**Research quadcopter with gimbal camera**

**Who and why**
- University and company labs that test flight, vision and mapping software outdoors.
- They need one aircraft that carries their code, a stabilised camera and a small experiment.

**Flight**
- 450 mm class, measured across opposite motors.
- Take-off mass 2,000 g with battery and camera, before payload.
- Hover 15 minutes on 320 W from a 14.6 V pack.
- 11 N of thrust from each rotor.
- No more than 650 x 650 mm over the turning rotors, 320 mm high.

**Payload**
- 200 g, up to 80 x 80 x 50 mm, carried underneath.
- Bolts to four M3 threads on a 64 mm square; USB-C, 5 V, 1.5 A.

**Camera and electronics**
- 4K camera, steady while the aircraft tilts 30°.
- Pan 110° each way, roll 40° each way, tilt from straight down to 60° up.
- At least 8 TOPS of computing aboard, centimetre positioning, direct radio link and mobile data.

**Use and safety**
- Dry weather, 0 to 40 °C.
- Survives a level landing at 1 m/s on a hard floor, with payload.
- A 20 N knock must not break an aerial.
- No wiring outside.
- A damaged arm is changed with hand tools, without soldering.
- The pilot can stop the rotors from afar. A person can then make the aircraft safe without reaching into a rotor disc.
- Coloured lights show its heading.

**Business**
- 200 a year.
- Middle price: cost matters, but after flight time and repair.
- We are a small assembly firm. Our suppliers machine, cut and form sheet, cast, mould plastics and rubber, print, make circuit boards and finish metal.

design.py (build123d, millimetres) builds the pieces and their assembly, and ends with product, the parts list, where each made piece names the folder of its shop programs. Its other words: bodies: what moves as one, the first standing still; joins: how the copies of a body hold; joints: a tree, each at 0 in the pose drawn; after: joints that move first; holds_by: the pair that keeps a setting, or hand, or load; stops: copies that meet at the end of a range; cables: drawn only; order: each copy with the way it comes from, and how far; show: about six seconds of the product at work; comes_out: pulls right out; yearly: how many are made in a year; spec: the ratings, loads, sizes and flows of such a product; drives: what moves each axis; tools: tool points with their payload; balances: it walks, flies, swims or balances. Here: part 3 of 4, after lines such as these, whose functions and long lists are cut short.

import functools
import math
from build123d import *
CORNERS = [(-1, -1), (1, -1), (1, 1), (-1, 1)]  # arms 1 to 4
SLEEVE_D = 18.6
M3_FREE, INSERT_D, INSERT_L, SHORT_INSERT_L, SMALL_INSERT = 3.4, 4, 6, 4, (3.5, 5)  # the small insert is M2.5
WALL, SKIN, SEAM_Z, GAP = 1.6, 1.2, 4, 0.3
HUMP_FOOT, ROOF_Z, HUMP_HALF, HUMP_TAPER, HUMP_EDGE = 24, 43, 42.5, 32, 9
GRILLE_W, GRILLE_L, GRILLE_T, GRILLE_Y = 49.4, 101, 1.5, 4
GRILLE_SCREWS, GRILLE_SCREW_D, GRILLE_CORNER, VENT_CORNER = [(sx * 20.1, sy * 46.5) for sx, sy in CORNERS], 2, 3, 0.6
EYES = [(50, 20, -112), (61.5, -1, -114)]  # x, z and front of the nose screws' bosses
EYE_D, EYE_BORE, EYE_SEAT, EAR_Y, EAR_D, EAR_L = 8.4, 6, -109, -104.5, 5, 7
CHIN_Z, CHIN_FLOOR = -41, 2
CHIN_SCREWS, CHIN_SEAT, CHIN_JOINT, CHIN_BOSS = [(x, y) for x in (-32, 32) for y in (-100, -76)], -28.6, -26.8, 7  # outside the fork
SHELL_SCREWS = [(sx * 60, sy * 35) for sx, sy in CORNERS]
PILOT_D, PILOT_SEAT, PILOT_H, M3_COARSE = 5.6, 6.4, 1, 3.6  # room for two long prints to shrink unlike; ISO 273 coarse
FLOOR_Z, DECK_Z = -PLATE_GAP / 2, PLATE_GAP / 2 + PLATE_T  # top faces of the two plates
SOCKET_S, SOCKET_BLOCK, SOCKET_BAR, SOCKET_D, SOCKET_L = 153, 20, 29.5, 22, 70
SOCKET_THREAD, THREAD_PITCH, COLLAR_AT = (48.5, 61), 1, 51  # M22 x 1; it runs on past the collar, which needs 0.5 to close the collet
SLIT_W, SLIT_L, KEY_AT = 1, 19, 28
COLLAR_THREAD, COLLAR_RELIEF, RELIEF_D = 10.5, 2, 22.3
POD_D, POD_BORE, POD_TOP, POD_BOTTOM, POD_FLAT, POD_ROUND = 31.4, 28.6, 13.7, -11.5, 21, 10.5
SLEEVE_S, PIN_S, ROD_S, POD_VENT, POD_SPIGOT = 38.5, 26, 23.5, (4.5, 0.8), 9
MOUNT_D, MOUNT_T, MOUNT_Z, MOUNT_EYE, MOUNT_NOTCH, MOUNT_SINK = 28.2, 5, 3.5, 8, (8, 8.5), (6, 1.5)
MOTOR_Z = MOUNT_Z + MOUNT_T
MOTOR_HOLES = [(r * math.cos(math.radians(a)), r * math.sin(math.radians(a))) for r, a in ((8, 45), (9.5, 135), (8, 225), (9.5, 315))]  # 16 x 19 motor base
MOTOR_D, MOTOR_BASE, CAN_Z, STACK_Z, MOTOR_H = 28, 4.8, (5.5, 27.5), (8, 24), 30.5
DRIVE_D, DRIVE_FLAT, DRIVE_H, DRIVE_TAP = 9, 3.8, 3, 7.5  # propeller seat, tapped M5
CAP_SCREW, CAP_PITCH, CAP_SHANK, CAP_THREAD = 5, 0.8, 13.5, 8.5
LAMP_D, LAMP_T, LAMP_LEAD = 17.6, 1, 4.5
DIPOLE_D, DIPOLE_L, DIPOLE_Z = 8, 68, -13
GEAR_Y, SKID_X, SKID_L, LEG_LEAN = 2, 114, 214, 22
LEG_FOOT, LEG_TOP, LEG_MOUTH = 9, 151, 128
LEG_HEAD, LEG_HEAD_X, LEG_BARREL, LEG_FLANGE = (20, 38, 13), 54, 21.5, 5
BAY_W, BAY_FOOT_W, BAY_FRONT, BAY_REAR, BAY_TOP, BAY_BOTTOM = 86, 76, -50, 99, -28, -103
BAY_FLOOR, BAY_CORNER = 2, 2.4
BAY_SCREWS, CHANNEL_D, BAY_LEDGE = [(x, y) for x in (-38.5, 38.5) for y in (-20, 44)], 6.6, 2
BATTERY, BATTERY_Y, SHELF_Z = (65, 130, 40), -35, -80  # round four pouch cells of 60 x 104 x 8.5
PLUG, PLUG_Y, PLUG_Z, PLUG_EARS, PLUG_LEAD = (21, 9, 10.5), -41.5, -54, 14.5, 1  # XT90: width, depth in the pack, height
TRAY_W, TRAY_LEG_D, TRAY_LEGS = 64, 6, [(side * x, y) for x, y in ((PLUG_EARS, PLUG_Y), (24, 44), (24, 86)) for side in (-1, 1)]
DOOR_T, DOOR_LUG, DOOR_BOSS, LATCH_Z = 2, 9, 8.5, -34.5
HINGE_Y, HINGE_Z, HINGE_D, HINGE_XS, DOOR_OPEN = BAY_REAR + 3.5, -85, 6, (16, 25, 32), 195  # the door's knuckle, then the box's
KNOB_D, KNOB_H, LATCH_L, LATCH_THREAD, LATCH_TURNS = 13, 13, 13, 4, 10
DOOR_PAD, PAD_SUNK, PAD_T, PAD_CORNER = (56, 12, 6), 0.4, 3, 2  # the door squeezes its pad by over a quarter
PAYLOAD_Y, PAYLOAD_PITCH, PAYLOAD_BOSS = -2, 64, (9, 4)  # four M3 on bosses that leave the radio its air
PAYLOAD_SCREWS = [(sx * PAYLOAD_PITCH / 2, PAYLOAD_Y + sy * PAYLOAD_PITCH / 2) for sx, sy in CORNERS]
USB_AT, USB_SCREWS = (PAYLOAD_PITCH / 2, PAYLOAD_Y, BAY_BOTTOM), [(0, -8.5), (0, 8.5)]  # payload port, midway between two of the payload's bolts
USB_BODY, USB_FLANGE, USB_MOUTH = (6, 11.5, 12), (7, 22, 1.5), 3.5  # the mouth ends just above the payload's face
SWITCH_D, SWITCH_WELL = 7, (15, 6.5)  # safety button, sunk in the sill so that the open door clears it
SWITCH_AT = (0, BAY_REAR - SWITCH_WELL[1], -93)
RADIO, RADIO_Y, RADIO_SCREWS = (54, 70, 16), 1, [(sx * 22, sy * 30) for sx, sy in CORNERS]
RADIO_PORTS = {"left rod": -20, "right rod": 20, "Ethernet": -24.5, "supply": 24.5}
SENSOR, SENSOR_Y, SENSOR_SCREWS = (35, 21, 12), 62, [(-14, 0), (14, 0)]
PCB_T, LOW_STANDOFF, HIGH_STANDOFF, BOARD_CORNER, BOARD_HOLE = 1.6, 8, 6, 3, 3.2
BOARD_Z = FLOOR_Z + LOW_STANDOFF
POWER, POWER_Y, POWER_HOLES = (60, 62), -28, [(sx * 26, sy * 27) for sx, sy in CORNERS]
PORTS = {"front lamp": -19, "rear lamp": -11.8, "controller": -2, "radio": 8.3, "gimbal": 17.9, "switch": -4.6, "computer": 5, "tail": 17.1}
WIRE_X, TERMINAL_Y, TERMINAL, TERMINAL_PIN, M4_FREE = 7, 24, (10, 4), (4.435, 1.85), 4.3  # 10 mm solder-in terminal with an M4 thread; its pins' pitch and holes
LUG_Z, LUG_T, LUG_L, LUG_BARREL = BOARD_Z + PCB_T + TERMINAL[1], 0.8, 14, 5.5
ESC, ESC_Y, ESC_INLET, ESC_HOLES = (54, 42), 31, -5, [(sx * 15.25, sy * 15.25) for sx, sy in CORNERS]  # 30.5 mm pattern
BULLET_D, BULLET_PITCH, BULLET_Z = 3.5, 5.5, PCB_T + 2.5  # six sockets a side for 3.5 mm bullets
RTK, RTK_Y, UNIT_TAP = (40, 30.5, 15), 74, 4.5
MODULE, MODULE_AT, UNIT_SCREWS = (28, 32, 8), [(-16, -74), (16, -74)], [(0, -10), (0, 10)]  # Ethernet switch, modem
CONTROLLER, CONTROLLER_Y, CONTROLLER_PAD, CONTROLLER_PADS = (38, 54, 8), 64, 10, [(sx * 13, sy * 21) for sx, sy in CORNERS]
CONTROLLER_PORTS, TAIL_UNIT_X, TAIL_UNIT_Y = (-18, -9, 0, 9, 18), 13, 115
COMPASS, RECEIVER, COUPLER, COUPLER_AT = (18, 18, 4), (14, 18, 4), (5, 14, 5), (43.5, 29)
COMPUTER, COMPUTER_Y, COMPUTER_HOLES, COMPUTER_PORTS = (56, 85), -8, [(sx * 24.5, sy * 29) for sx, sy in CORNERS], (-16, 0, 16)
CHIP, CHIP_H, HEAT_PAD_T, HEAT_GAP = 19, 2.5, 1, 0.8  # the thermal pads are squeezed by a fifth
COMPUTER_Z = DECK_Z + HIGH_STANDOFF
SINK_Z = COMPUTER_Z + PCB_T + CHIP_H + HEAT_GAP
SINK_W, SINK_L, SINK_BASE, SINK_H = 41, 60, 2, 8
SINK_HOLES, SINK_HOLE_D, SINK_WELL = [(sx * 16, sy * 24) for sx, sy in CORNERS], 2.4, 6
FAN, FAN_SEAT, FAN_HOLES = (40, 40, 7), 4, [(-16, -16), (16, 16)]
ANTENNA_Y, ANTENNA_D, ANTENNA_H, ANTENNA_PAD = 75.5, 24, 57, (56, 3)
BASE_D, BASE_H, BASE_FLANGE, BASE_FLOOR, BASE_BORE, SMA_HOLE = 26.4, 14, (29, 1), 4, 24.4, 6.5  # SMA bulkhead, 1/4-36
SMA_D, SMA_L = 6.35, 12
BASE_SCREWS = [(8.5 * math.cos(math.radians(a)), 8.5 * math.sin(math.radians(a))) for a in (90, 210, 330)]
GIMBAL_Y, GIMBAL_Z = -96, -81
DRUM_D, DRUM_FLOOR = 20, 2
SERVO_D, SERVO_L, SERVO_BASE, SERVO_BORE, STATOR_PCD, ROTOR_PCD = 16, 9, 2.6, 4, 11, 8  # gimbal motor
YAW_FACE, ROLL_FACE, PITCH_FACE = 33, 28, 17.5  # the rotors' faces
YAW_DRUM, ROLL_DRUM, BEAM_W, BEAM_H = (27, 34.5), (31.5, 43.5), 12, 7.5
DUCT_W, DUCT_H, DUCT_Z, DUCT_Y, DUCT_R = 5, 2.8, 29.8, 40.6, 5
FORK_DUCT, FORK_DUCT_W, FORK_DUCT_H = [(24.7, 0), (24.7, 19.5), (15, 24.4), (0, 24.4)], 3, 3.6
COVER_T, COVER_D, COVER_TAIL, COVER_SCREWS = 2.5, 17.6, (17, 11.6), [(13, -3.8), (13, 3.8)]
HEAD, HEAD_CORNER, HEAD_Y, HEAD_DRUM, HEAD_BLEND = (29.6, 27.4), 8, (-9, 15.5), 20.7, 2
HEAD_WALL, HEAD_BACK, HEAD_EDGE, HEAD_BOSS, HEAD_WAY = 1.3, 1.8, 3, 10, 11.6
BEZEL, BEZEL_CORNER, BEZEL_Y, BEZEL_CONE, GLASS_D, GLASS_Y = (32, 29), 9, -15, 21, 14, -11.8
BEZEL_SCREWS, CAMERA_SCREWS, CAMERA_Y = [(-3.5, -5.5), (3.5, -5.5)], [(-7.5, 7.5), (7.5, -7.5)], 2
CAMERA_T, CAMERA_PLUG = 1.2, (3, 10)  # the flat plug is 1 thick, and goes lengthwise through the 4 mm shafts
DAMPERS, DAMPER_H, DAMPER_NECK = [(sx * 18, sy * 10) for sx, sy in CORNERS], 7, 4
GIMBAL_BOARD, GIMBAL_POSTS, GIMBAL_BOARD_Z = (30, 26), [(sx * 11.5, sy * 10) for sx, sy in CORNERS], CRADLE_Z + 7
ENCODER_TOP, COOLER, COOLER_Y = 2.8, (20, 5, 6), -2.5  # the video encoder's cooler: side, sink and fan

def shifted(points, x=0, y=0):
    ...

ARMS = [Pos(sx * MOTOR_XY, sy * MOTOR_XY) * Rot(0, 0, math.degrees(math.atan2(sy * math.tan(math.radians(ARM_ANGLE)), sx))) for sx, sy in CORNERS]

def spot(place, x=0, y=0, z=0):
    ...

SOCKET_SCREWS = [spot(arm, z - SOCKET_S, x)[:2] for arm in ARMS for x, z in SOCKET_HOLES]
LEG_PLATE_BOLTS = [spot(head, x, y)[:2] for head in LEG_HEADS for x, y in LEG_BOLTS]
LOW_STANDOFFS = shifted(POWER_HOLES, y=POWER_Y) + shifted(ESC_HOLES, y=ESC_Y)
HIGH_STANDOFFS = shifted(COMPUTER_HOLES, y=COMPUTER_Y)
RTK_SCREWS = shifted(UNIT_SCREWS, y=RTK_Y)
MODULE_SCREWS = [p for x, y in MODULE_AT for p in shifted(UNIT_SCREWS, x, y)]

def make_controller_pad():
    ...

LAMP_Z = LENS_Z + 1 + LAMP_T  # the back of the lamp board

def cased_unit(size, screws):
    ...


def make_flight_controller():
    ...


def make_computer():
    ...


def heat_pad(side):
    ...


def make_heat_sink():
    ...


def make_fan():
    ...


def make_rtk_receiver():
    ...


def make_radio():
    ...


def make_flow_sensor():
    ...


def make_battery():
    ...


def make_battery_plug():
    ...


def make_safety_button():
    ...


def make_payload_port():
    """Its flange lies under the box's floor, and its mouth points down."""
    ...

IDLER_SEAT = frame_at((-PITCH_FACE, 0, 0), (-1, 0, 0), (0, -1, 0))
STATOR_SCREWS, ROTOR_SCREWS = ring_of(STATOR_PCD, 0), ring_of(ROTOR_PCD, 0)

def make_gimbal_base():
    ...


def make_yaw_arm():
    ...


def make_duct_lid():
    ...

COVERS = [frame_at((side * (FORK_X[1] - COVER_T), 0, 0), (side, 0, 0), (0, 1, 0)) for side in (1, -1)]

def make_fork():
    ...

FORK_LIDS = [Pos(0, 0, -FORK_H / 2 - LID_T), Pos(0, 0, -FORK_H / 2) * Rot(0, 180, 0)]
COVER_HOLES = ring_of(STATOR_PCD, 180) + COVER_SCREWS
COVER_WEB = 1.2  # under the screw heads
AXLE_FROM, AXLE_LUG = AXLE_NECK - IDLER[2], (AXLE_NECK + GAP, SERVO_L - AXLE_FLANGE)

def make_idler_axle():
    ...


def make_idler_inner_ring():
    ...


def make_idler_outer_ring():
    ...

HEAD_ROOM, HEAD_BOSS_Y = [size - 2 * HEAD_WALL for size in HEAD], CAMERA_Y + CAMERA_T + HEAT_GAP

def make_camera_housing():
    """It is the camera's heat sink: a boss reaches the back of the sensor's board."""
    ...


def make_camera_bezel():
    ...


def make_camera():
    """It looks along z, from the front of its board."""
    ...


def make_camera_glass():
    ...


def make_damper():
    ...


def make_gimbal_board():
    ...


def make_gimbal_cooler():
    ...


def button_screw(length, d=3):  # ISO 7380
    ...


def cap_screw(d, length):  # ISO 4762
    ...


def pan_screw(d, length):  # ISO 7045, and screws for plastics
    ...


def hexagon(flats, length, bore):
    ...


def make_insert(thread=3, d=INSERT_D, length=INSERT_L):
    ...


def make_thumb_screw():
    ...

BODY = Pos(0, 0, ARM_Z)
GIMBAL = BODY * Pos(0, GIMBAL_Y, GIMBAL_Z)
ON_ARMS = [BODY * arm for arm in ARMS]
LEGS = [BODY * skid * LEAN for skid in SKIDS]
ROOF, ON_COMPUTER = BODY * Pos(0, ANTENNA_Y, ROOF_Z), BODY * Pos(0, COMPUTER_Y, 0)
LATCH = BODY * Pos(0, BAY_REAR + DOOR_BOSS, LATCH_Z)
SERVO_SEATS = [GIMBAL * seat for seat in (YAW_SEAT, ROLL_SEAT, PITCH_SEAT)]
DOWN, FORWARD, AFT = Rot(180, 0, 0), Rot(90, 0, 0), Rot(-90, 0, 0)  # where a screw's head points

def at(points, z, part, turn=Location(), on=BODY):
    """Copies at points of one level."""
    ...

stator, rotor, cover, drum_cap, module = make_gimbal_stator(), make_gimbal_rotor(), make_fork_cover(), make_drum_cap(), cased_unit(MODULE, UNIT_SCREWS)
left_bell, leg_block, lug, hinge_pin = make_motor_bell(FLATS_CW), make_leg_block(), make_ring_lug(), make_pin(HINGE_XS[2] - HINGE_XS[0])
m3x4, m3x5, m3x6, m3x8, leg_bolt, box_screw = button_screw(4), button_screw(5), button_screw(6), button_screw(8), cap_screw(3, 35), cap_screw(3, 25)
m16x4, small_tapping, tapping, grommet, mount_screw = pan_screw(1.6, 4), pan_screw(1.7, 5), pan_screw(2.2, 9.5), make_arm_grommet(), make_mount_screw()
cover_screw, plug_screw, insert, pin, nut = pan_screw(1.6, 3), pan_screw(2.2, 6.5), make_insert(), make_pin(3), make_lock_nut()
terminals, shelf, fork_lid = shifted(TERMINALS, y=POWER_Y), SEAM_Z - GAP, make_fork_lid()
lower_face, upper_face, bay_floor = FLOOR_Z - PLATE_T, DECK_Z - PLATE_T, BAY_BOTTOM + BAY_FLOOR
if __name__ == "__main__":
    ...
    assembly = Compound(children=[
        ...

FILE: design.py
        BODY * Pos(0, CONTROLLER_Y, DECK_Z + PAD_T) * make_flight_controller(),  # Flight controller-1
        *at(shifted(CONTROLLER_PADS, y=CONTROLLER_Y), DECK_Z, make_controller_pad()),  # Controller pad
        BODY * Pos(-TAIL_UNIT_X, TAIL_UNIT_Y, shelf) * cased_unit(COMPASS, []),  # Compass-1
        BODY * Pos(TAIL_UNIT_X, TAIL_UNIT_Y, shelf) * cased_unit(RECEIVER, []),  # Control receiver-1
        ON_COMPUTER * Pos(0, 0, COMPUTER_Z) * make_computer(),  # Computer-1
        ON_COMPUTER * Pos(0, 0, SINK_Z - HEAT_GAP) * heat_pad(CHIP),  # Chip pad-1
        ON_COMPUTER * Pos(0, 0, SINK_Z) * make_heat_sink(),  # Heat sink-1
        ON_COMPUTER * Pos(0, 0, SINK_Z + SINK_H) * make_fan(),  # Fan-1
        BODY * Pos(0, RTK_Y, FLOOR_Z) * make_rtk_receiver(),  # RTK receiver-1
        BODY * Pos(*MODULE_AT[0], DECK_Z) * module,  # Ethernet switch-1
        BODY * Pos(*MODULE_AT[1], DECK_Z) * module,  # Modem-1
        BODY * Pos(0, RADIO_Y, bay_floor) * make_radio(),  # Radio-1
        BODY * Pos(0, SENSOR_Y, bay_floor) * make_flow_sensor(),  # Flow sensor-1
        BODY * Pos(0, BATTERY_Y, SHELF_Z) * make_battery(),  # Battery-1
        BODY * Pos(0, PLUG_Y, PLUG_Z) * make_battery_plug(),  # Battery plug-1
        BODY * Pos(SWITCH_AT) * AFT * make_safety_button(),  # Safety button-1
        BODY * Pos(SWITCH_AT) * AFT * hexagon(10, 1.8, SWITCH_D),  # Button nut-1
        BODY * Pos(USB_AT) * make_payload_port(),  # Payload port-1
        *at(shifted(DAMPERS, y=GIMBAL_Y), CHIN_Z + CHIN_FLOOR, make_damper()),  # Damper
        GIMBAL * make_gimbal_base(),  # Gimbal base-1
        GIMBAL * Pos(0, 0, GIMBAL_BOARD_Z) * make_gimbal_board(),  # Gimbal controller-1
        GIMBAL * Pos(0, COOLER_Y, GIMBAL_BOARD_Z + ENCODER_TOP) * make_gimbal_cooler(),  # Gimbal cooler-1
        GIMBAL * make_yaw_arm(),  # Yaw arm-1
        GIMBAL * make_duct_lid(),  # Duct lid-1
        GIMBAL * Pos(0, 0, YAW_DRUM[0]) * drum_cap,  # Drum cap-1
        GIMBAL * Pos(0, ROLL_DRUM[1], 0) * FORWARD * drum_cap,  # Drum cap-2
        GIMBAL * make_fork(),  # Fork-1
        *[GIMBAL * place * cover for place in COVERS],  # Fork cover
        *[GIMBAL * place * fork_lid for place in FORK_LIDS],  # Fork lid
        *[seat * stator for seat in SERVO_SEATS],  # Gimbal stator
        *[seat * rotor for seat in SERVO_SEATS],  # Gimbal rotor
        GIMBAL * IDLER_SEAT * make_idler_axle(),  # Idler axle-1
        GIMBAL * IDLER_SEAT * Pos(0, 0, AXLE_FROM) * make_idler_inner_ring(),  # Idler inner ring-1
        GIMBAL * IDLER_SEAT * Pos(0, 0, AXLE_FROM) * make_idler_outer_ring(),  # Idler outer ring-1
        GIMBAL * make_camera_housing(),  # Camera housing-1
        GIMBAL * make_camera_bezel(),  # Camera bezel-1
        GIMBAL * Pos(0, CAMERA_Y, 0) * FORWARD * make_camera(),  # Camera-1
        GIMBAL * Pos(0, HEAD_BOSS_Y, 0) * FORWARD * heat_pad(HEAD_BOSS),  # Camera pad-1
        GIMBAL * Pos(0, GLASS_Y, 0) * FORWARD * make_camera_glass(),  # Camera glass-1
        *at(SOCKET_SCREWS, lower_face, m3x6, DOWN),  # Lower plate screw
        *at(SOCKET_SCREWS, DECK_Z, m3x6),  # Upper plate screw
        *[arm * Pos(KEY_AT - SOCKET_S, 0, SOCKET_D / 2) * m3x4 for arm in ON_ARMS],  # Key screw
        *[arm * Pos(-PIN_S, 0, SLEEVE_D / 2 - 3.4) * pin for arm in ON_ARMS],  # Pod pin
        *[arm * Pos(0, 0, MOUNT_Z + MOUNT_T / 2) * side * Pos(0, 0, POD_D / 2 - 0.2) * mount_screw for arm in ON_ARMS for side in (FORWARD, AFT)],  # Mount screw
        *[copy for arm in ON_ARMS for copy in at(MOTOR_HOLES, MOUNT_Z + MOUNT_SINK[1], m3x8, DOWN, arm)],  # Motor screw
        *at(LEG_PLATE_BOLTS, lower_face - LEG_FLANGE, leg_bolt, DOWN),  # Leg bolt
        *at(LEG_PLATE_BOLTS, DECK_Z, nut),  # Leg nut
        *at(BAY_SCREWS, BAY_TOP - BAY_LEDGE, box_screw, DOWN),  # Box screw
        *at(BAY_SCREWS, FLOOR_Z, nut),  # Box nut
        BODY * Pos(0, BAY_REAR, LATCH_Z) * AFT * insert,  # Door insert-1
        LATCH * AFT * make_insert(length=SHORT_INSERT_L),  # Keeper insert-1
        LATCH * AFT * make_thumb_screw(),  # Thumb screw-1
        *[BODY * Pos(side * HINGE_XS[0], HINGE_Y, HINGE_Z) * Rot(0, side * 90, 0) * hinge_pin for side in (-1, 1)],  # Hinge pin

        *at(PAYLOAD_SCREWS, BAY_BOTTOM - PAYLOAD_BOSS[1], insert, DOWN),  # Payload insert
        *at(TRAY_LEGS[:2], PLUG_Z + 2, plug_screw),  # Plug screw
        *at(TRAY_LEGS, BAY_BOTTOM, tapping, DOWN),  # Tray screw
        *at(CHIN_SCREWS, CHIN_JOINT, make_insert(2.5, *SMALL_INSERT), DOWN),  # Chin insert
        *at(CHIN_SCREWS, CHIN_SEAT, button_screw(6, 2.5), DOWN),  # Chin screw
        *at(shifted(RADIO_SCREWS, y=RADIO_Y) + shifted(SENSOR_SCREWS, y=SENSOR_Y), BAY_BOTTOM, m3x5, DOWN),  # Floor screw
        *at(shifted(USB_SCREWS, *USB_AT[:2]), BAY_BOTTOM - USB_FLANGE[2], small_tapping, DOWN),  # Port screw
        *at(SHELL_SCREWS, SEAM_Z + PILOT_H, insert, DOWN),  # Shell insert
        *at(SHELL_SCREWS, SEAM_Z - 3, button_screw(10), DOWN),  # Shell screw
        *[BODY * Pos(side * x, EYE_SEAT, z) * FORWARD * tapping for x, z, _ in EYES for side in (-1, 1)],  # Nose screw
        *at(shifted(GRILLE_SCREWS, y=GRILLE_Y), ROOF_Z, small_tapping),  # Grille screw
        *at(BASE_SCREWS, -ANTENNA_PAD[1], m3x6, DOWN, ROOF),  # Base screw
        *at(LOW_STANDOFFS, FLOOR_Z, hexagon(5, LOW_STANDOFF, 3)),  # Low standoff
        *at(LOW_STANDOFFS + RTK_SCREWS, lower_face, m3x5, DOWN),  # Lower unit screw
        *at(LOW_STANDOFFS, BOARD_Z + PCB_T, m3x5),  # Board screw
        *at(terminals, LUG_Z + LUG_T, button_screw(5, 4)),  # Terminal screw
        *at(HIGH_STANDOFFS, DECK_Z, hexagon(5, HIGH_STANDOFF, 3)),  # High standoff
        *at(HIGH_STANDOFFS + MODULE_SCREWS, upper_face, m3x4, DOWN),  # Upper unit screw
        *at(HIGH_STANDOFFS, COMPUTER_Z + PCB_T, m3x4),  # Computer screw
        *at(SINK_HOLES, SINK_Z + SINK_BASE, cap_screw(2, 6), on=ON_COMPUTER),  # Sink screw
        *at(FAN_HOLES, SINK_Z + SINK_H + FAN_SEAT, pan_screw(2, 12), on=ON_COMPUTER),  # Fan screw
        *at(GIMBAL_POSTS, GIMBAL_BOARD_Z + 1.2, small_tapping, on=GIMBAL),  # Controller screw
        *[copy for seat in SERVO_SEATS[:2] for copy in at(ROTOR_SCREWS, -DRUM_FLOOR, m16x4, DOWN, seat)],  # Rotor screw
        *at(ROTOR_SCREWS, HEAD_ROOM[0] / 2 - PITCH_FACE, pan_screw(1.6, 6), DOWN, SERVO_SEATS[2]),  # Pitch screw
        *[copy for seat in SERVO_SEATS[:2] for copy in at(STATOR_SCREWS, SERVO_L + DRUM_FLOOR, m16x4, on=seat)],  # Stator screw
        *[copy for place in COVERS for copy in at(COVER_HOLES[:3], COVER_WEB, cover_screw, on=GIMBAL * place)],  # Hub screw
        *[copy for place in COVERS for copy in at(COVER_SCREWS, COVER_WEB, small_tapping, on=GIMBAL * place)],  # Cover screw
        *[GIMBAL * Pos(x, CAMERA_Y + CAMERA_T, z) * AFT * small_tapping for x, z in CAMERA_SCREWS],  # Camera screw
        *at(BEZEL_SCREWS, -HEAD[1] / 2, small_tapping, DOWN, GIMBAL),  # Bezel screw
    ])


# ---- Cables
# Supply rails
#   Pack, 12 to 16.8 V, 23 A in hover and 81 A peak: battery (90 A, switched by its own button, with soft start) -> XT90 plug -> 12 AWG pair ->
#     M4 terminals of the power board (shunts) -> the speed controller's own 12 AWG pair. Every other branch has a fuse of its own.
#   5 V, 3 A from converter U1 (0.9 A drawn): only the flight controller, which feeds its sensors, the control receiver and the safety button.
#   5 V, 3 A from converter U2 (2.7 A drawn): computer (which feeds its fan and the modem) and the Ethernet switch.
#   5 V, 3 A from converter U3: four lamps (0.22 A drawn, 0.4 A allowed), the payload port (1.5 A) and the flight controller's standby input.
#   Pack voltage, 1 A fuse: radio, 0.5 A at 12 V.
#   Pack voltage, 2 A fuse, two 1 A contacts a pole: gimbal controller with motors, camera and cooler, 1.7 A peak at 12 V.
# Drives and inputs
#   Rotors 1 to 4, 19.5 A peak in the phases: one 30 A channel of the speed controller, three 18 AWG phases with 3.5 mm bullets; no brake, no encoder.
#   Gimbal motors, 0.4 A peak each, with their encoders: gimbal controller, one fine bundle each, with a flat plug that passes the hollow shafts.
#   Camera and its inertial sensor: micro-coaxial bundle with the same plugs, through all three axes to the gimbal controller, then Ethernet.
#   Compass in the tail, RTK receiver and flow sensor: each on its own input of the flight controller.
#   Control receiver: straight into the flight controller. Its kill switch stops the rotors from afar; the safety button then bars arming,
#     and the pack's button, through the hole in the door, cuts all power.
def cable(d, colour, corners, bodies=None):
    """A cable along straight runs between corners of the body's coordinates, bent to 3.2 diameters. bodies: the link of each corner."""
    points = [Vector(spot(BODY, *corner)) for corner in corners]
    bodies = bodies or ["frame"] * len(points)
    ways = [(b - a).normalized() for a, b in zip(points, points[1:])]
    through = [(bodies[0], points[0], ways[0])]
    for body, corner, come, go in zip(bodies[1:], points[1:], ways, ways[1:]):
        half = math.radians(come.get_angle(go)) / 2
        leg = 3.2 * d * math.tan(half)
        if leg < 0.5:
            through.append((body, corner, (come + go).normalized()))
        else:
            middle = corner + (go - come).normalized() * leg * math.tan(half / 2)
            through += [(body, corner - come * leg, come), (body, middle, (come + go).normalized()), (body, corner + go * leg, go)]
    through.append((bodies[-1], points[-1], ways[-1]))
    return {"d": d, "finish": f"{colour} rubber", "through": [[body, [round(v, 2) for v in p], [round(v, 3) for v in way]] for body, p, way in through]}


def mirrored(side, *corners):
    return [(side * x, y, z) for x, y, z in corners]


def arm_cables(arm, side, end):
    """Three phases, the lamp's lead and the rod's coaxial cable. side: 1 on the right; end: 1 at the rear."""
    def on_arm(s, across_arm, z):
        return spot(arm, -s, across_arm * side * end, z)

    cables = []
    for k, colour in zip((-1, 0, 1), ("red", "black", "yellow")):
        y, z = ESC_Y + (end * 1.5 + k) * BULLET_PITCH, BOARD_Z + BULLET_Z
        inside = [(39 - 2.2 * k, y, z)] if end > 0 else [(LANE_X, -42, 5.4 + 2.4 * k), (LANE_X, y, 5.4 + 2.4 * k), (32, y, z)]
        cables.append(cable(2, colour, [on_arm(10.3, 2.2 * k, MOTOR_Z + STACK_Z[0] - 2), on_arm(11.3, 2.2 * k, 1.6), on_arm(SOCKET_S + 3, 2.2 * k, 1.6),
                                        *mirrored(side, *inside, (ESC[0] / 2, y, z))]))
    y = PORT_Y["rear lamp" if end > 0 else "front lamp"]
    lamp = [(LANE_X + 1, 44, -2), (LANE_X + 1, y, -2)] if end > 0 else [(36, y, PB_Z)]
    cables.append(cable(1.2, "grey", [on_arm(LAMP_LEAD, 0, LAMP_Z), on_arm(LAMP_LEAD, 0, -1), on_arm(SOCKET_S - 10, -1, -1), on_arm(SOCKET_S + 4, -1, -1), *mirrored(side, *lamp, (PB_X, y, PB_Z))]))
    to_coupler = mirrored(side, (COUPLER_AT[0], 42, COUPLER_Z), (COUPLER_AT[0], COUPLER_AT[1] + COUPLER[1] / 2, COUPLER_Z))
    modem = MODULE_AT[1][0] + 5 * side
    to_modem = [*mirrored(side, (34, -43, 4), (34, -43, 15), (32.5, -52, 26)), (modem, MODULE_AT[1][1] + 12, 26), (modem, MODULE_AT[1][1] + 12, DECK_Z + MODULE[2])]
    cables.append(cable(1.1, "black", [on_arm(ROD_S, 0, DIPOLE_Z), on_arm(ROD_S, 0, -3), on_arm(SOCKET_S - 10, 1, -2), on_arm(SOCKET_S + 4, 1, -2), *(to_coupler if end > 0 else to_modem)]))
    return cables


def riser(side, port, z, x=37):
    """Out of a socket of the power board, and up through the upper plate's window."""
    return mirrored(side, (PB_X, PORT_Y[port], PB_Z), (x, PORT_Y[port], PB_Z), (x, PORT_Y[port], z))


def to_radio(port):
    """From under the lower plate down the front of the battery box."""
    x = RADIO_PORTS[port]
    return [(x, SHAFT_Y, CELLAR_Z), (x, SHAFT_Y, RADIO_PORT_Z), (x, RADIO_Y - RADIO[1] / 2 - 1, RADIO_PORT_Z)]


def controller_port(side, n, x=27):
    """Out of a side socket of the flight controller."""
    y = CONTROLLER_Y + CONTROLLER_PORTS[n]
    return mirrored(side, (CONTROLLER[0] / 2 - 1, y, FC_Z), (x, y, FC_Z))


def computer_port(side, n, x=37):
    """Into a socket of the computer."""
    y = COMPUTER_Y + COMPUTER_PORTS[n]
    return mirrored(side, (x, y, PC_Z), (COMPUTER[0] / 2, y, PC_Z))


def module_port(side, y, x=39):
    """Into the outer side of the switch or the modem."""
    middle_x, middle_y = MODULE_AT[1]
    return mirrored(side, (x, middle_y + y, DECK_Z + 5), (middle_x + MODULE[0] / 2, middle_y + y, DECK_Z + 5))


def gimbal_cable(corners, bodies):
    return cable(1, "black", [(x, y + GIMBAL_Y, z + GIMBAL_Z) for x, y, z in corners], bodies)


def up_the_yaw_arm(x, z=0):
    return [(x, DUCT_Y, z), (x, DUCT_Y, DUCT_Z), (x, 0, DUCT_Z), (x, 0, GIMBAL_BOARD_Z - 1.2)]


def round_the_fork(side):
    return [(side * x, y, 0.3) for x, y in FORK_DUCT[1:3]] + [(side * 1.1, FORK_DUCT[3][1], 0.3)]


PORT_Y = {name: POWER_Y + y for name, y in PORTS.items()}
PB_X, PB_Z, FC_Z, PC_Z = POWER[0] / 2, BOARD_Z + PCB_T + 1.6, DECK_Z + PAD_T + 4, COMPUTER_Z + PCB_T + 2
LANE_X, CELLAR_Z, SHAFT_Y, RADIO_PORT_Z = 42.5, -20, -42, BAY_BOTTOM + BAY_FLOOR + RADIO[2] / 2 - 1
COUPLER_Z, RTK_Z, FC_REAR, SHELF_PORT_Z = FLOOR_Z + COUPLER[2] / 2, FLOOR_Z + RTK[2] / 2, CONTROLLER_Y + CONTROLLER[1] / 2 - 1, SEAM_Z + 2
GIMBAL_PORT = (GIMBAL_Y + GIMBAL_BOARD[1] / 2, GIMBAL_Z + GIMBAL_BOARD_Z + 3)
WIRE_Z, LOOP_R, PACK_LUG_Y, ESC_LUG_Y = LUG_Z + LUG_BARREL / 2, 13, POWER_Y - TERMINAL_Y - LUG_L, POWER_Y + TERMINAL_Y + LUG_L
YAW_LINKS = ["yaw arm"] * 3 + ["frame"]
SLOT_X, PORT_SIDE = 35.6, USB_AT[1] + USB_BODY[1] / 2  # the way down beside the pack, and the payload port's rear side
CABLES = [
    # the plug's leads loop up through the lower plate's notch; the speed controller's leads run over the top
    *[cable(4, colour, mirrored(side, (5.5, PLUG_Y, PLUG_Z + PLUG[2]), (5.5, PLUG_Y, WIRE_Z - 2 * LOOP_R + 0.2), (WIRE_X, PACK_LUG_Y - LOOP_R, WIRE_Z - 2 * LOOP_R + 0.2),
                                (WIRE_X, PACK_LUG_Y - LOOP_R, WIRE_Z), (WIRE_X, PACK_LUG_Y, WIRE_Z))) for side, colour in ((1, "red"), (-1, "black"))],
    *[cable(4, colour, mirrored(side, (WIRE_X, ESC_LUG_Y, WIRE_Z), (WIRE_X, ESC_LUG_Y + 3, WIRE_Z), (WIRE_X, ESC_Y + ESC_INLET - 3, BOARD_Z + BULLET_Z),
                                (WIRE_X, ESC_Y + ESC_INLET, BOARD_Z + BULLET_Z))) for side, colour in ((1, "red"), (-1, "black"))],
    *[one for arm, corner in zip(ARMS, CORNERS) for one in arm_cables(arm, *corner)],
    # couplers of the rear rods to the radio
    *[cable(1.1, "black", [*mirrored(side, (COUPLER_AT[0], COUPLER_AT[1] - COUPLER[1] / 2, COUPLER_Z), (COUPLER_AT[0], -24, COUPLER_Z), (41, -30, COUPLER_Z), (41, -30, CELLAR_Z)),
                           *to_radio(port)]) for side, port in ((-1, "left rod"), (1, "right rod"))],
    # supplies of the flight controller (main and standby), payload port, computer, switch, gimbal and radio
    cable(2, "grey", [*riser(1, "controller", 16), (31, 30, 16), *controller_port(1, 0, 31)[::-1]]),
    cable(1.4, "red", [*riser(-1, "tail", 15, 35.5)[:2], (-35.5, -21, 4), (-35, -21, 15.5), (-31, 30, 15), *controller_port(-1, 0, 31)[::-1]]),
    cable(1.4, "red", [*riser(-1, "tail", 0, 39)[:2], (-39, 8, -4), (-31, 46, -8), (-24, 60, -8), (-24, 98, -8), (-24, 98, -22),
                       (SLOT_X, 59, -22), (SLOT_X, 59, -96), (31, 47, -96), (31, PORT_SIDE, -96)]),
    cable(2, "red", [*riser(-1, "computer", PC_Z, 40), *computer_port(-1, 1, 40)]),
    cable(1.4, "red", [*riser(-1, "switch", 15.5, 35.5), (-35.5, -52, 15.5), (-35.5, MODULE_AT[0][1] + 12, 15.5), (MODULE_AT[0][0] - MODULE[0] / 2, MODULE_AT[0][1] + 12, 15.5)]),
    cable(1.8, "red", [(PB_X, PORT_Y["gimbal"], PB_Z), (41, PORT_Y["gimbal"], PB_Z), (39, -42, -3), (39, -42, CELLAR_Z + 2), (30, -70, CELLAR_Z + 2), (13, -73, CELLAR_Z - 3),
                       (4, -77, CELLAR_Z - 3.4), (4, *GIMBAL_PORT)]),
    cable(1.6, "red", [(PB_X, PORT_Y["radio"], PB_Z), (36, PORT_Y["radio"], PB_Z - 1), (34, -34, -4), (34, -34, CELLAR_Z), *to_radio("supply")]),
    # flight controller to the speed controller, RTK receiver, safety button, flow sensor, computer, compass and control receiver
    cable(1.6, "grey", [*controller_port(1, 2, 25), (25, CONTROLLER_Y, 8.6), (0, ESC_Y + ESC[1] / 2 - 2, 8.6), (0, ESC_Y + ESC[1] / 2 - 2, BOARD_Z + 6)]),
    cable(1.6, "grey", [*controller_port(1, 3), (27, CONTROLLER_Y + CONTROLLER_PORTS[3], RTK_Z), (RTK[0] / 2, CONTROLLER_Y + CONTROLLER_PORTS[3], RTK_Z)]),
    cable(1.4, "yellow", [*controller_port(1, 4, 25), (25, 99, FC_Z - 2), (25, 99, -21), (SLOT_X, 62, -21), (SLOT_X, 62, SWITCH_AT[2]),
                          (28, SWITCH_AT[1] - 16.5, SWITCH_AT[2]), (3, SWITCH_AT[1] - 16.5, SWITCH_AT[2])]),
    cable(1.6, "grey", [*controller_port(-1, 1, 34), (-34, 10, 17.5), (-45, -14, 17.5), (-45, -28, 17.5), (-36, -29, 8), (-34, -36, CELLAR_Z - 3), (-29.5, -44, CELLAR_Z - 3),
                        (-29.5, -44, RADIO_PORT_Z), (-29.5, SENSOR_Y, RADIO_PORT_Z), (-SENSOR[0] / 2, SENSOR_Y, RADIO_PORT_Z)]),
    cable(1.6, "grey", [*controller_port(-1, 2, 37), *computer_port(-1, 2)]),
    *[cable(1.4, "grey", mirrored(side, (6.5, FC_REAR, FC_Z), (6.5, FC_REAR + 6, FC_Z), (TAIL_UNIT_X, TAIL_UNIT_Y - 14, SHELF_PORT_Z), (TAIL_UNIT_X, TAIL_UNIT_Y - COMPASS[1] / 2, SHELF_PORT_Z)))
      for side in (-1, 1)],
    # computer to the switch, modem, payload port and fan; switch to the gimbal and radio
    *[cable(1.8, "blue", [*module_port(side, 4, 36)[::-1], *computer_port(side, 0, 36)]) for side in (-1, 1)],
    cable(1.8, "blue", [(31, PORT_SIDE, -93), (31, 47, -93), (SLOT_X, 56, -93), (SLOT_X, 56, -17), (34, 99, -17), (36, 97, PC_Z - 2), *computer_port(1, 2)]),
    cable(1, "red", [(FAN[0] / 2, COMPUTER_Y + 8, SINK_Z + SINK_H + 1), (25, COMPUTER_Y + 8, SINK_Z + SINK_H + 1), (25, COMPUTER_Y + 8, COMPUTER_Z + PCB_T)]),
    cable(1.8, "blue", [(-4, *GIMBAL_PORT), (-4, -77, CELLAR_Z - 3.4), (-13, -73, CELLAR_Z - 3), (-30, -70, CELLAR_Z + 2), (-39, -43, CELLAR_Z + 2), (-39, -43, 18.5), *module_port(-1, -4)]),
    cable(1.8, "blue", [*to_radio("Ethernet")[::-1], (-39, -36, CELLAR_Z), (-39, -36, 21), (-42, -60, 21), *module_port(-1, -11)]),
    # top antenna to the RTK receiver, with a loop that lets the canopy come off while it is plugged in
    cable(1.1, "black", [(0, ANTENNA_Y, ROOF_Z - 5), (0, ANTENNA_Y, 28), (-50, 68, 24), (-50, 97, 22), (-3, 97, 26), (-3, 97, RTK_Z), (-3, RTK_Y + RTK[1] / 2, RTK_Z)]),
    # camera, pitch motor, roll motor, yaw motor and cooler to the gimbal controller
    gimbal_cable([(-9.5, 0, 0), (-FORK_DUCT[0][0] + 0.4, 0, 0), *round_the_fork(-1), *up_the_yaw_arm(-1.1, 0.3)], ["head"] + ["fork"] * 4 + YAW_LINKS),
    gimbal_cable([(FORK_DUCT[0][0], SERVO_D / 2, 0.3), *round_the_fork(1), *up_the_yaw_arm(1.1, 0.3)], ["fork"] * 4 + YAW_LINKS),
    gimbal_cable([(0, ROLL_FACE + SERVO_L, 5.2), *up_the_yaw_arm(0, 5.2)], ["yaw arm"] + YAW_LINKS),
    *[gimbal_cable([(x, 5.5, YAW_FACE + SERVO_L), (x, 5.5, GIMBAL_BOARD_Z - 1.2)], None) for x in (-0.6, 0.6)],
    gimbal_cable([(COOLER[0] / 2, 0, GIMBAL_BOARD_Z + 10), (14, 0, GIMBAL_BOARD_Z + 10), (14, 0, GIMBAL_BOARD_Z + 1.2)], None),
]


# ---- Product
def copies(name, *numbers):
    """Names of copies: first to last, or 1 to the only number given."""
    first, last = numbers if len(numbers) == 2 else (1, *numbers)
    return [f"{name}-{k}" for k in range(first, last + 1)]


def made(folder, material, finish, **more):
    return {"folder": folder, "material": material, "finish": finish, **more}


def unit(name, grams, finish="black plastic", **more):
    return {"bought": name, "grams": grams, "finish": finish, **more}


def tapped(d, pitch, points, z0, z1):
    return [{"male": False, "d": d, "pitch": pitch, "from": [x, y, z0], "to": [x, y, z1]} for x, y in points]


def stud(d, pitch, z0, z1):
    return [{"male": True, "d": d, "pitch": pitch, "from": [0, 0, z0], "to": [0, 0, z1]}]


def put(names, way=(0, 0, 1), travel=30):
    return {"put": [names] if isinstance(names, str) else names, "from": [round(v, 4) for v in way], "travel": travel}


def group(name, first, *steps):
    return {"group": name, "steps": [{"put": [first] if isinstance(first, str) else first}, *steps]}


def heading(place, x=0, y=0, z=0):
    """A direction of a place."""
    return tuple(b - a for a, b in zip(spot(place), spot(place, x, y, z)))


BELOW, FRONT, REAR, LEFT, RIGHT = (0, 0, -1), (0, -1, 0), (0, 1, 0), (-1, 0, 0), (1, 0, 0)
PROPELLERS = ["Propeller CCW-1", "Propeller CW-1", "Propeller CCW-2", "Propeller CW-2"]
BELLS = ["Motor bell-1", "Left-hand motor bell-1", "Motor bell-2", "Left-hand motor bell-2"]
CAPS = ["Propeller cap-1", "Left-hand propeller cap-1", "Propeller cap-2", "Left-hand propeller cap-2"]
LENSES = ["Green lens-1", "Red lens-1", "Red lens-2", "Green lens-2"]


def arm_steps(n):
    arm = ARMS[n - 1]
    outward, motor = heading(arm, x=1), [f"Motor {part}-{n}" for part in ("base", "stator", "can")] + [BELLS[n - 1]] + copies("Motor bearing", 2 * n - 1, 2 * n)
    return [
        group(f"motor {n}", f"Motor mount-{n}", put(motor), put(copies("Motor screw", 4 * n - 3, 4 * n), BELOW)),
        group(f"arm {n}", f"Motor pod-{n}", put(f"Arm tube-{n}", heading(arm, x=-1)), put(f"Pod pin-{n}"), put(f"Lamp board-{n}"), put(f"@motor {n}"),
              put(f"Mount screw-{2 * n - 1}", heading(arm, y=-1)), put(f"Mount screw-{2 * n}", heading(arm, y=1)),
              put(LENSES[n - 1], BELOW), put(f"Dipole-{n}", BELOW), put(f"Antenna rod-{n}", BELOW, 90)),
        put(f"Arm collar-{n}", outward), put(f"@arm {n}", outward, 70), put(f"Key screw-{n}")]


def leg_steps(n):
    leg = LEGS[n - 1]
    ahead, astern = heading(leg, y=-1), heading(leg, y=1)
    return [
        group(f"leg {n}", f"Skid tee-{n}", put(f"Skid tube-{n}", ahead, 140), put(f"Skid cap-{2 * n - 1}", astern), put(f"Skid cap-{2 * n}", ahead),
              put(f"Leg tube-{n}", heading(leg, z=1)), put(f"Leg socket-{n}", heading(leg, z=1), 40)),
        put(f"@leg {n}", BELOW, 40), put(copies("Leg bolt", 4 * n - 3, 4 * n), BELOW, 50), put(copies("Leg nut", 4 * n - 3, 4 * n))]


def servo(n):
    return [f"Gimbal stator-{n}", f"Gimbal rotor-{n}"]


ORDER = [
    {"put": ["Lower shell-1"]},
    # the leads are threaded through each motor's shaft as it is fitted, before lids, caps and covers close their ways
    group("gimbal", "Yaw arm-1", put(servo(1)), put(copies("Rotor screw", 3), BELOW, 10), put(servo(2), FRONT, 12), put(copies("Stator screw", 4, 6), REAR),
          put("Fork-1", FRONT, 50), put(copies("Rotor screw", 4, 6), FRONT), put("Camera housing-1", FRONT, 40), put(servo(3), RIGHT),
          put(copies("Pitch screw", 3), LEFT, 55), put("Fork cover-1", RIGHT), put(copies("Hub screw", 3) + copies("Cover screw", 2), RIGHT),
          put(["Idler inner ring-1", "Idler outer ring-1"], LEFT), put("Idler axle-1", LEFT), put("Fork cover-2", LEFT),
          put(copies("Hub screw", 4, 6) + copies("Cover screw", 3, 4), LEFT), put("Duct lid-1", (0, math.sqrt(0.5), math.sqrt(0.5))), put(copies("Fork lid", 2), BELOW),
          put("Drum cap-1", BELOW, 8), put("Drum cap-2", REAR), put("Camera pad-1", FRONT)),
    group("camera", "Camera bezel-1", put(["Camera-1", "Camera glass-1"], REAR), put(copies("Camera screw", 2), REAR)),
    group("chin", "Chin-1", put(copies("Damper", 4)), put("Gimbal base-1", travel=40), put("@gimbal", BELOW), put(copies("Stator screw", 3)),
          put("Gimbal controller-1"), put(copies("Controller screw", 4)), put("Gimbal cooler-1"), put("@camera", FRONT), put(copies("Bezel screw", 2), BELOW)),
    put(copies("Chin insert", 4), BELOW), put("Door insert-1", REAR),
    {"put": ["Nose panel-1"], "path": [[0, 3.5, 0], [0, 0, 40]]}, put(copies("Nose screw", 3, 4), FRONT),
    put(["Compass-1", "Control receiver-1"]),
    group("tray", "Battery tray-1", put("Battery plug-1"), put(copies("Plug screw", 2))),
    # button, port, radio and sensor go in with their leads on; these and the plug's leads are passed up as the box is offered to the shell
    group("box", "Battery box-1", put(copies("Payload insert", 4), BELOW), put("Safety button-1", FRONT), put("Button nut-1", REAR),
          put("Payload port-1", BELOW), put(copies("Port screw", 2), BELOW), put(["Radio-1", "Flow sensor-1"], travel=80), put(copies("Floor screw", 6), BELOW),
          put("@tray", travel=80), put(copies("Tray screw", 6), BELOW)),
    group("lower frame", "Lower plate-1", put(copies("Arm socket", 4)), put(copies("Lower plate screw", 16), BELOW),
          *[put(f"Arm grommet-{n}", heading(arm, x=-1), 8) for n, arm in enumerate(ARMS, 1)],
          put(copies("Low standoff", 8) + copies("Coax coupler", 2) + ["RTK receiver-1"]), put(copies("Lower unit screw", 10), BELOW)),
    put("@lower frame", travel=50), put("@box", BELOW), put(copies("Box screw", 4), BELOW, 100), put(copies("Box nut", 4), travel=40),
    group("power board", "Power board-1", put(copies("Power terminal", 4))),
    put("@power board"), put("Speed controller-1"), put(copies("Board screw", 8)), put(copies("Ring lug", 4)), put(copies("Terminal screw", 4)),
    # the arms are plugged in from above while the frame is open; later their plugs are reached through the upper plate's side windows
    *[step for n in (1, 2, 3, 4) for step in arm_steps(n)],
    group("deck", "Upper plate-1", put(copies("High standoff", 4) + ["Ethernet switch-1", "Modem-1"]), put(copies("Upper unit screw", 8), BELOW),
          put(copies("Controller pad", 4)), put("Flight controller-1"), put("Computer-1"), put(copies("Computer screw", 4)), put("Chip pad-1"), put("Heat sink-1"),
          put(copies("Sink screw", 4)), put("Fan-1"), put(copies("Fan screw", 2))),
    put(copies("Leg block", 2)), put("@deck"), put(copies("Upper plate screw", 16)), *leg_steps(1), *leg_steps(2),
    group("canopy", "Upper shell-1", put(copies("Shell insert", 4), BELOW), put("Roof grille-1"), put(copies("Grille screw", 4)), put("Antenna base-1"),
          put(copies("Base screw", 3), BELOW, 50), put("Antenna jack-1", BELOW, 60), put("Jack nut-1")),
    put("@canopy", travel=60), put(copies("Shell screw", 4), BELOW, 50), put(copies("Nose screw", 2), FRONT), put("Antenna-1"),
    put("@chin", BELOW), put(copies("Chin screw", 4), BELOW),
    put("Battery-1", REAR, 140), group("door", "Battery door-1", put("Keeper insert-1", REAR), put("Door pad-1", FRONT)), put("@door", REAR),
    put("Hinge pin-1", LEFT), put("Hinge pin-2", RIGHT), put("Thumb screw-1", REAR),
    put(PROPELLERS), put(CAPS),
]

MOTOR = "brushless outrunner motor 2216, 920 rpm/V, 14.6 V 20 A, with 3.5 mm bullets"
SERVO = "hollow-shaft brushless gimbal motor 16 x 9 with magnetic encoder, 12 V 0.4 A"
CAMERA = "4K camera module with M12 lens and inertial sensor, 5 V 1.5 W"
HEAT_PAD = "self-adhesive thermal pad {0} x {0} x 1, 5 W/m K"
SHELL, BLACK, ANODISED, CARBON = "#2b2b2d paint", "#202022 plastic", "#232325 anodised", "#1c1c1e plastic"
ALUMINIUM = "aluminium 6061-T6"
SHEET = "aluminium 7075-T6"
# Screws that go into metal without a lock nut or patch are set with medium thread locker.
SCREWS = {
    **dict.fromkeys(("Key screw", "Upper unit screw", "Computer screw"), "ISO7380 M3x4"), **dict.fromkeys(("Floor screw", "Lower unit screw", "Board screw"), "ISO7380 M3x5"),
    **dict.fromkeys(("Lower plate screw", "Upper plate screw", "Base screw"), "ISO7380 M3x6"), "Motor screw": "ISO7380 M3x8", "Shell screw": "ISO7380 M3x10",
    "Chin screw": "ISO7380 M2.5x6", "Terminal screw": "ISO7380 M4x5", "Box screw": "ISO4762 M3x25", "Leg bolt": "ISO4762 M3x35", "Sink screw": "ISO4762 M2x6",
    "Fan screw": "ISO7045 M2x12", "Rotor screw": "ISO7045 M1.6x4", "Stator screw": "ISO7045 M1.6x4", "Pitch screw": "ISO7045 M1.6x6", "Hub screw": "ISO7045 M1.6x3",
    "Nose screw": "TAPPING 2.2x9.5", "Tray screw": "TAPPING 2.2x9.5", "Plug screw": "TAPPING 2.2x6.5",
    **dict.fromkeys(("Grille screw", "Controller screw", "Cover screw", "Camera screw", "Bezel screw", "Port screw"), "TAPPING 1.7x5"),
    "Leg nut": "ISO10511 M3", "Box nut": "ISO10511 M3", "Pod pin": "ISO2338 2x3", "Hinge pin": "ISO2338 2x16"}
BELL_THREAD = tapped(CAP_SCREW, CAP_PITCH, [(0, 0)], MOTOR_H + DRIVE_H, MOTOR_H + DRIVE_H - DRIVE_TAP)
CAP_STUD = stud(CAP_SCREW, CAP_PITCH, -CAP_SHANK, CAP_THREAD - CAP_SHANK)
GIMBAL_AT = spot(GIMBAL)

product = {
    "name": "Research quadcopter with gimbal camera",
    "yearly": 200,
    "pieces": {
        "Lower shell": made("lower_shell", "PA12", SHELL),
        "Upper shell": made("upper_shell", "PA12", SHELL),
        "Chin": made("chin", "PA12", SHELL),
        "Nose panel": made("nose_panel", "PA12", SHELL),
        "Roof grille": made("roof_grille", "aluminium 5052-H32", SHELL),
        "Battery box": made("battery_box", "PA12", BLACK),
        "Battery tray": made("battery_tray", "PA12", BLACK),
        "Battery door": made("battery_door", "PA12", BLACK),
        "Door pad": made("door_pad", "foam", "black foam"),
        "Controller pad": made("controller_pad", "foam", "black foam"),
        "Lower plate": made("lower_plate", SHEET, ANODISED),
        "Upper plate": made("upper_plate", SHEET, ANODISED),
        "Arm socket": made("arm_socket", ALUMINIUM, ANODISED, threads=stud(SOCKET_D, THREAD_PITCH, *SOCKET_THREAD)),
        "Arm collar": made("arm_collar", ALUMINIUM, ANODISED, threads=tapped(SOCKET_D, THREAD_PITCH, [(0, 0)], 0, COLLAR_THREAD)),
        "Arm tube": made("arm_tube", ALUMINIUM, ANODISED),
        "Motor pod": made("motor_pod", "PA6-GF30", BLACK),
        "Motor mount": made("motor_mount", ALUMINIUM, ANODISED),
        "Propeller CW": made("propeller_cw", "PA6-GF30", "#333335 plastic"),
        "Propeller CCW": made("propeller_ccw", "PA6-GF30", "#333335 plastic"),
        "Propeller cap": made("propeller_cap", ALUMINIUM, ANODISED, threads=CAP_STUD),
        "Left-hand propeller cap": made("left_hand_cap", ALUMINIUM, ANODISED, threads=CAP_STUD),
        "Red lens": made("lens", "acrylic", "#c02020 plastic"),
        "Green lens": made("lens", "acrylic", "#30a030 plastic"),
        "Lamp board": made("lamp_board", "FR4", "white plastic"),
        "Antenna rod": made("antenna_rod", "ABS", BLACK),
        "Leg socket": made("leg_socket", "PA12", BLACK),
        "Leg block": made("leg_block", "PA12", BLACK),
        "Skid tee": made("skid_tee", ALUMINIUM, ANODISED),
        "Skid cap": made("skid_cap", "rubber EPDM", "black rubber"),
        "Antenna base": made("antenna_base", ALUMINIUM, ANODISED),
        "Power board": made("power_board", "FR4", "green plastic"),
        "Heat sink": made("heat_sink", "aluminium 6063-T6", ANODISED),
        "Gimbal base": made("gimbal_base", "PA12", BLACK),
        "Yaw arm": made("yaw_arm", "PA12", BLACK),
        "Duct lid": made("duct_lid", "PA12", BLACK),
        "Drum cap": made("drum_cap", "PA12", BLACK),
        "Fork": made("fork", "PA12", BLACK),
        "Fork cover": made("fork_cover", "PA12", BLACK),
        "Fork lid": made("fork_lid", "PA12", BLACK),
        "Idler axle": made("idler_axle", ALUMINIUM, "aluminium"),
        "Camera housing": made("camera_housing", ALUMINIUM, ANODISED),
        "Camera bezel": made("camera_bezel", "PA12", BLACK),
        "Leg tube": unit(f"woven carbon-fibre tube 16 x 14, {LEG_TOP - LEG_FOOT} long", 10.4, CARBON),
        "Skid tube": unit(f"woven carbon-fibre tube 16 x 14, {SKID_L} long", 15.6, CARBON),
        "Motor base": unit(MOTOR, 8, ANODISED, material="aluminium", threads=tapped(3, 0.5, MOTOR_HOLES, 0, MOTOR_BASE)),
        "Motor stator": unit(MOTOR, 29, "copper", material="steel"),
        "Motor bearing": unit(MOTOR, 1, "steel", material="steel"),
        "Motor can": unit(MOTOR, 22, "#9a9a9c steel", material="steel"),
        **{name: unit(MOTOR, 6, "#3a3a3c paint", material="aluminium", threads=BELL_THREAD) for name in ("Motor bell", "Left-hand motor bell")},
        "Gimbal stator": unit(SERVO, 4, ANODISED, material="aluminium", threads=tapped(1.6, 0.35, STATOR_SCREWS, SERVO_L, SERVO_L - 3)),
        "Gimbal rotor": unit(SERVO, 3.5, ANODISED, material="aluminium", threads=tapped(1.6, 0.35, ROTOR_SCREWS, 0, 2.8)),
        "Idler inner ring": {"bought": "BEARING 686"},
        "Idler outer ring": {"bought": "BEARING 686"},
        "Camera": unit(CAMERA, 7),
        "Camera glass": unit(CAMERA, 0.3, "#7a3a6a plastic", material="glass"),
        "Camera pad": unit(HEAT_PAD.format(HEAD_BOSS), 0.3, "grey rubber", material="silicone"),
        "Gimbal controller": unit("three-axis gimbal controller with video encoder, 11 to 26 V, 4 W, motor outputs 12 V 0.5 A each", 6, "green plastic"),
        "Gimbal cooler": unit("chip cooler 20 x 20 x 11, aluminium heat sink with fan 5 V 0.4 W", 6, ANODISED, material="aluminium"),
        "Damper": unit("silicone damper ball 9 x 7", 0.5, "black rubber", material="silicone"),
        "Battery": unit("smart lithium-ion polymer battery 4S1P 14.6 V 6000 mAh 90 A, with power switch, protection, thermistor and XT90 socket", 470, "dark grey plastic"),
        "Battery plug": unit("XT90 right-angle plug with mounting ears, two poles, 90 A", 9, "yellow plastic"),
        "Power terminal": unit("solder-in screw terminal M4, 10 x 10, 85 A", 3, "steel", material="brass", threads=tapped(4, 0.7, [(0, 0)], TERMINAL[1], 0)),
        "Ring lug": unit("ring lug M4 for 12 AWG, tinned", 1, "steel", material="copper"),
        "Speed controller": unit("four-channel brushless speed controller 30 A, 14.6 V, 30.5 mm pattern, 3.5 mm bullet sockets", 26, "blue plastic"),
        "Flight controller": unit("flight controller with inertial sensors, barometer and two supply inputs, 5 V 2.5 W", 32, "dark grey plastic"),
        "Compass": unit("three-axis compass module, 5 V 0.05 W", 2),
        "Control receiver": unit("2.4 GHz radio control receiver with built-in antenna, 5 V 0.3 W", 1.5),
        "Coax coupler": unit("MMCX coaxial coupler", 1, "brass", material="brass"),
        "Computer": unit("10 TOPS single-board computer, 5 V 10 W", 48, "green plastic", threads=tapped(2, 0.4, SINK_HOLES, SINK_Z - COMPUTER_Z, 0)),
        "Chip pad": unit(HEAT_PAD.format(CHIP), 1, "grey rubber", material="silicone"),
        "Fan": unit("fan 40 x 40 x 7, 5 V 0.6 W", 10),
        "RTK receiver": unit("RTK GNSS receiver, 5 V 1 W", 23, ANODISED, threads=tapped(3, 0.5, UNIT_SCREWS, 0, UNIT_TAP)),
        "Ethernet switch": unit("100 Mbit/s Ethernet switch, 5 V 0.7 W", 12, "dark grey plastic", threads=tapped(3, 0.5, UNIT_SCREWS, 0, UNIT_TAP)),
        "Modem": unit("4G modem, 5 V 2 W", 14, ANODISED, threads=tapped(3, 0.5, UNIT_SCREWS, 0, UNIT_TAP)),
        "Radio": unit("video and data radio, 9 to 30 V, 6 W", 100, "aluminium", material="aluminium", threads=tapped(3, 0.5, RADIO_SCREWS, 0, UNIT_TAP)),
        "Flow sensor": unit("optical flow and range sensor, 5 V 0.5 W", 8, threads=tapped(3, 0.5, SENSOR_SCREWS, 0, UNIT_TAP)),
        "Safety button": unit("panel push button M7, 24 V 0.5 A", 2.5, "red plastic", threads=stud(SWITCH_D, 0.75, 3, -SKIN)),
        "Button nut": unit("panel nut M7 x 0.75", 0.6, "steel", material="steel", threads=tapped(SWITCH_D, 0.75, [(0, 0)], 0, 1.8)),
        "Payload port": unit("slim USB-C panel socket with two screw ears, 5 V, limited to 1.5 A", 2),

        "Dipole": unit("sleeve dipole antenna 8 x 68", 2, "brass", material="brass"),
        "Antenna": unit("helical GNSS antenna 24 x 50, SMA", 18, BLACK, threads=tapped(SMA_D, 0.706, [(0, 0)], BASE_FLOOR + 2.5, SMA_L + 0.5)),
        "Antenna jack": unit("SMA bulkhead jack", 3, "brass", material="brass", threads=stud(SMA_D, 0.706, SMA_L, 0)),
        "Jack nut": unit("SMA nut 1/4-36", 0.4, "brass", material="brass", threads=tapped(SMA_D, 0.706, [(0, 0)], 0, 2)),
        "Low standoff": unit("hexagon standoff M3 x 8, aluminium", 0.3, "aluminium", material="aluminium", threads=tapped(3, 0.5, [(0, 0)], 0, LOW_STANDOFF)),
        "High standoff": unit("hexagon standoff M3 x 6, aluminium", 0.25, "aluminium", material="aluminium", threads=tapped(3, 0.5, [(0, 0)], 0, HIGH_STANDOFF)),
        "Mount screw": unit("countersunk screw ISO 7046 M2 x 6", 0.15, "blackened steel", material="steel", threads=stud(2, 0.4, -0.9, -6)),
        "Arm grommet": unit("nylon cable bush for a 12 mm hole, bore 10", 0.3, material="nylon"),
        "Thumb screw": unit("captive thumb screw M3 x 13 with a knurled nylon knob 13 x 13 and a locking patch", 2.5, material="steel", threads=stud(3, 0.5, LATCH_THREAD - LATCH_L, -LATCH_L)),
        **{f"{place} insert": {"bought": f"INSERT M3x{INSERT_L}"} for place in ("Door", "Shell", "Payload")},
        "Keeper insert": {"bought": f"INSERT M3x{SHORT_INSERT_L}"},
        "Chin insert": {"bought": f"INSERT M2.5x{SMALL_INSERT[1]}"},
        **{name: {"bought": size, "finish": "blackened steel"} for name, size in SCREWS.items()},
    },
    "bodies": {
        "frame": ["Lower shell-1"],
        **{f"rotor {n}": [f"Motor can-{n}", BELLS[n - 1], PROPELLERS[n - 1], CAPS[n - 1]] for n in (1, 2, 3, 4)},
        "yaw arm": ["Yaw arm-1", "Gimbal rotor-1", "Gimbal stator-2", "Duct lid-1", *copies("Drum cap", 2), *copies("Rotor screw", 3), *copies("Stator screw", 4, 6)],
        "fork": ["Fork-1", "Gimbal rotor-2", "Gimbal stator-3", "Idler axle-1", "Idler inner ring-1", *copies("Fork cover", 2), *copies("Fork lid", 2), *copies("Rotor screw", 4, 6),
                 *copies("Hub screw", 6), *copies("Cover screw", 4)],
        "head": ["Camera housing-1", "Gimbal rotor-3", "Idler outer ring-1", "Camera bezel-1", "Camera-1", "Camera glass-1", "Camera pad-1", *copies("Pitch screw", 3),
                 *copies("Camera screw", 2), *copies("Bezel screw", 2)],
        "door": ["Battery door-1", "Door pad-1", "Keeper insert-1"],
        "door screw": ["Thumb screw-1"],
    },
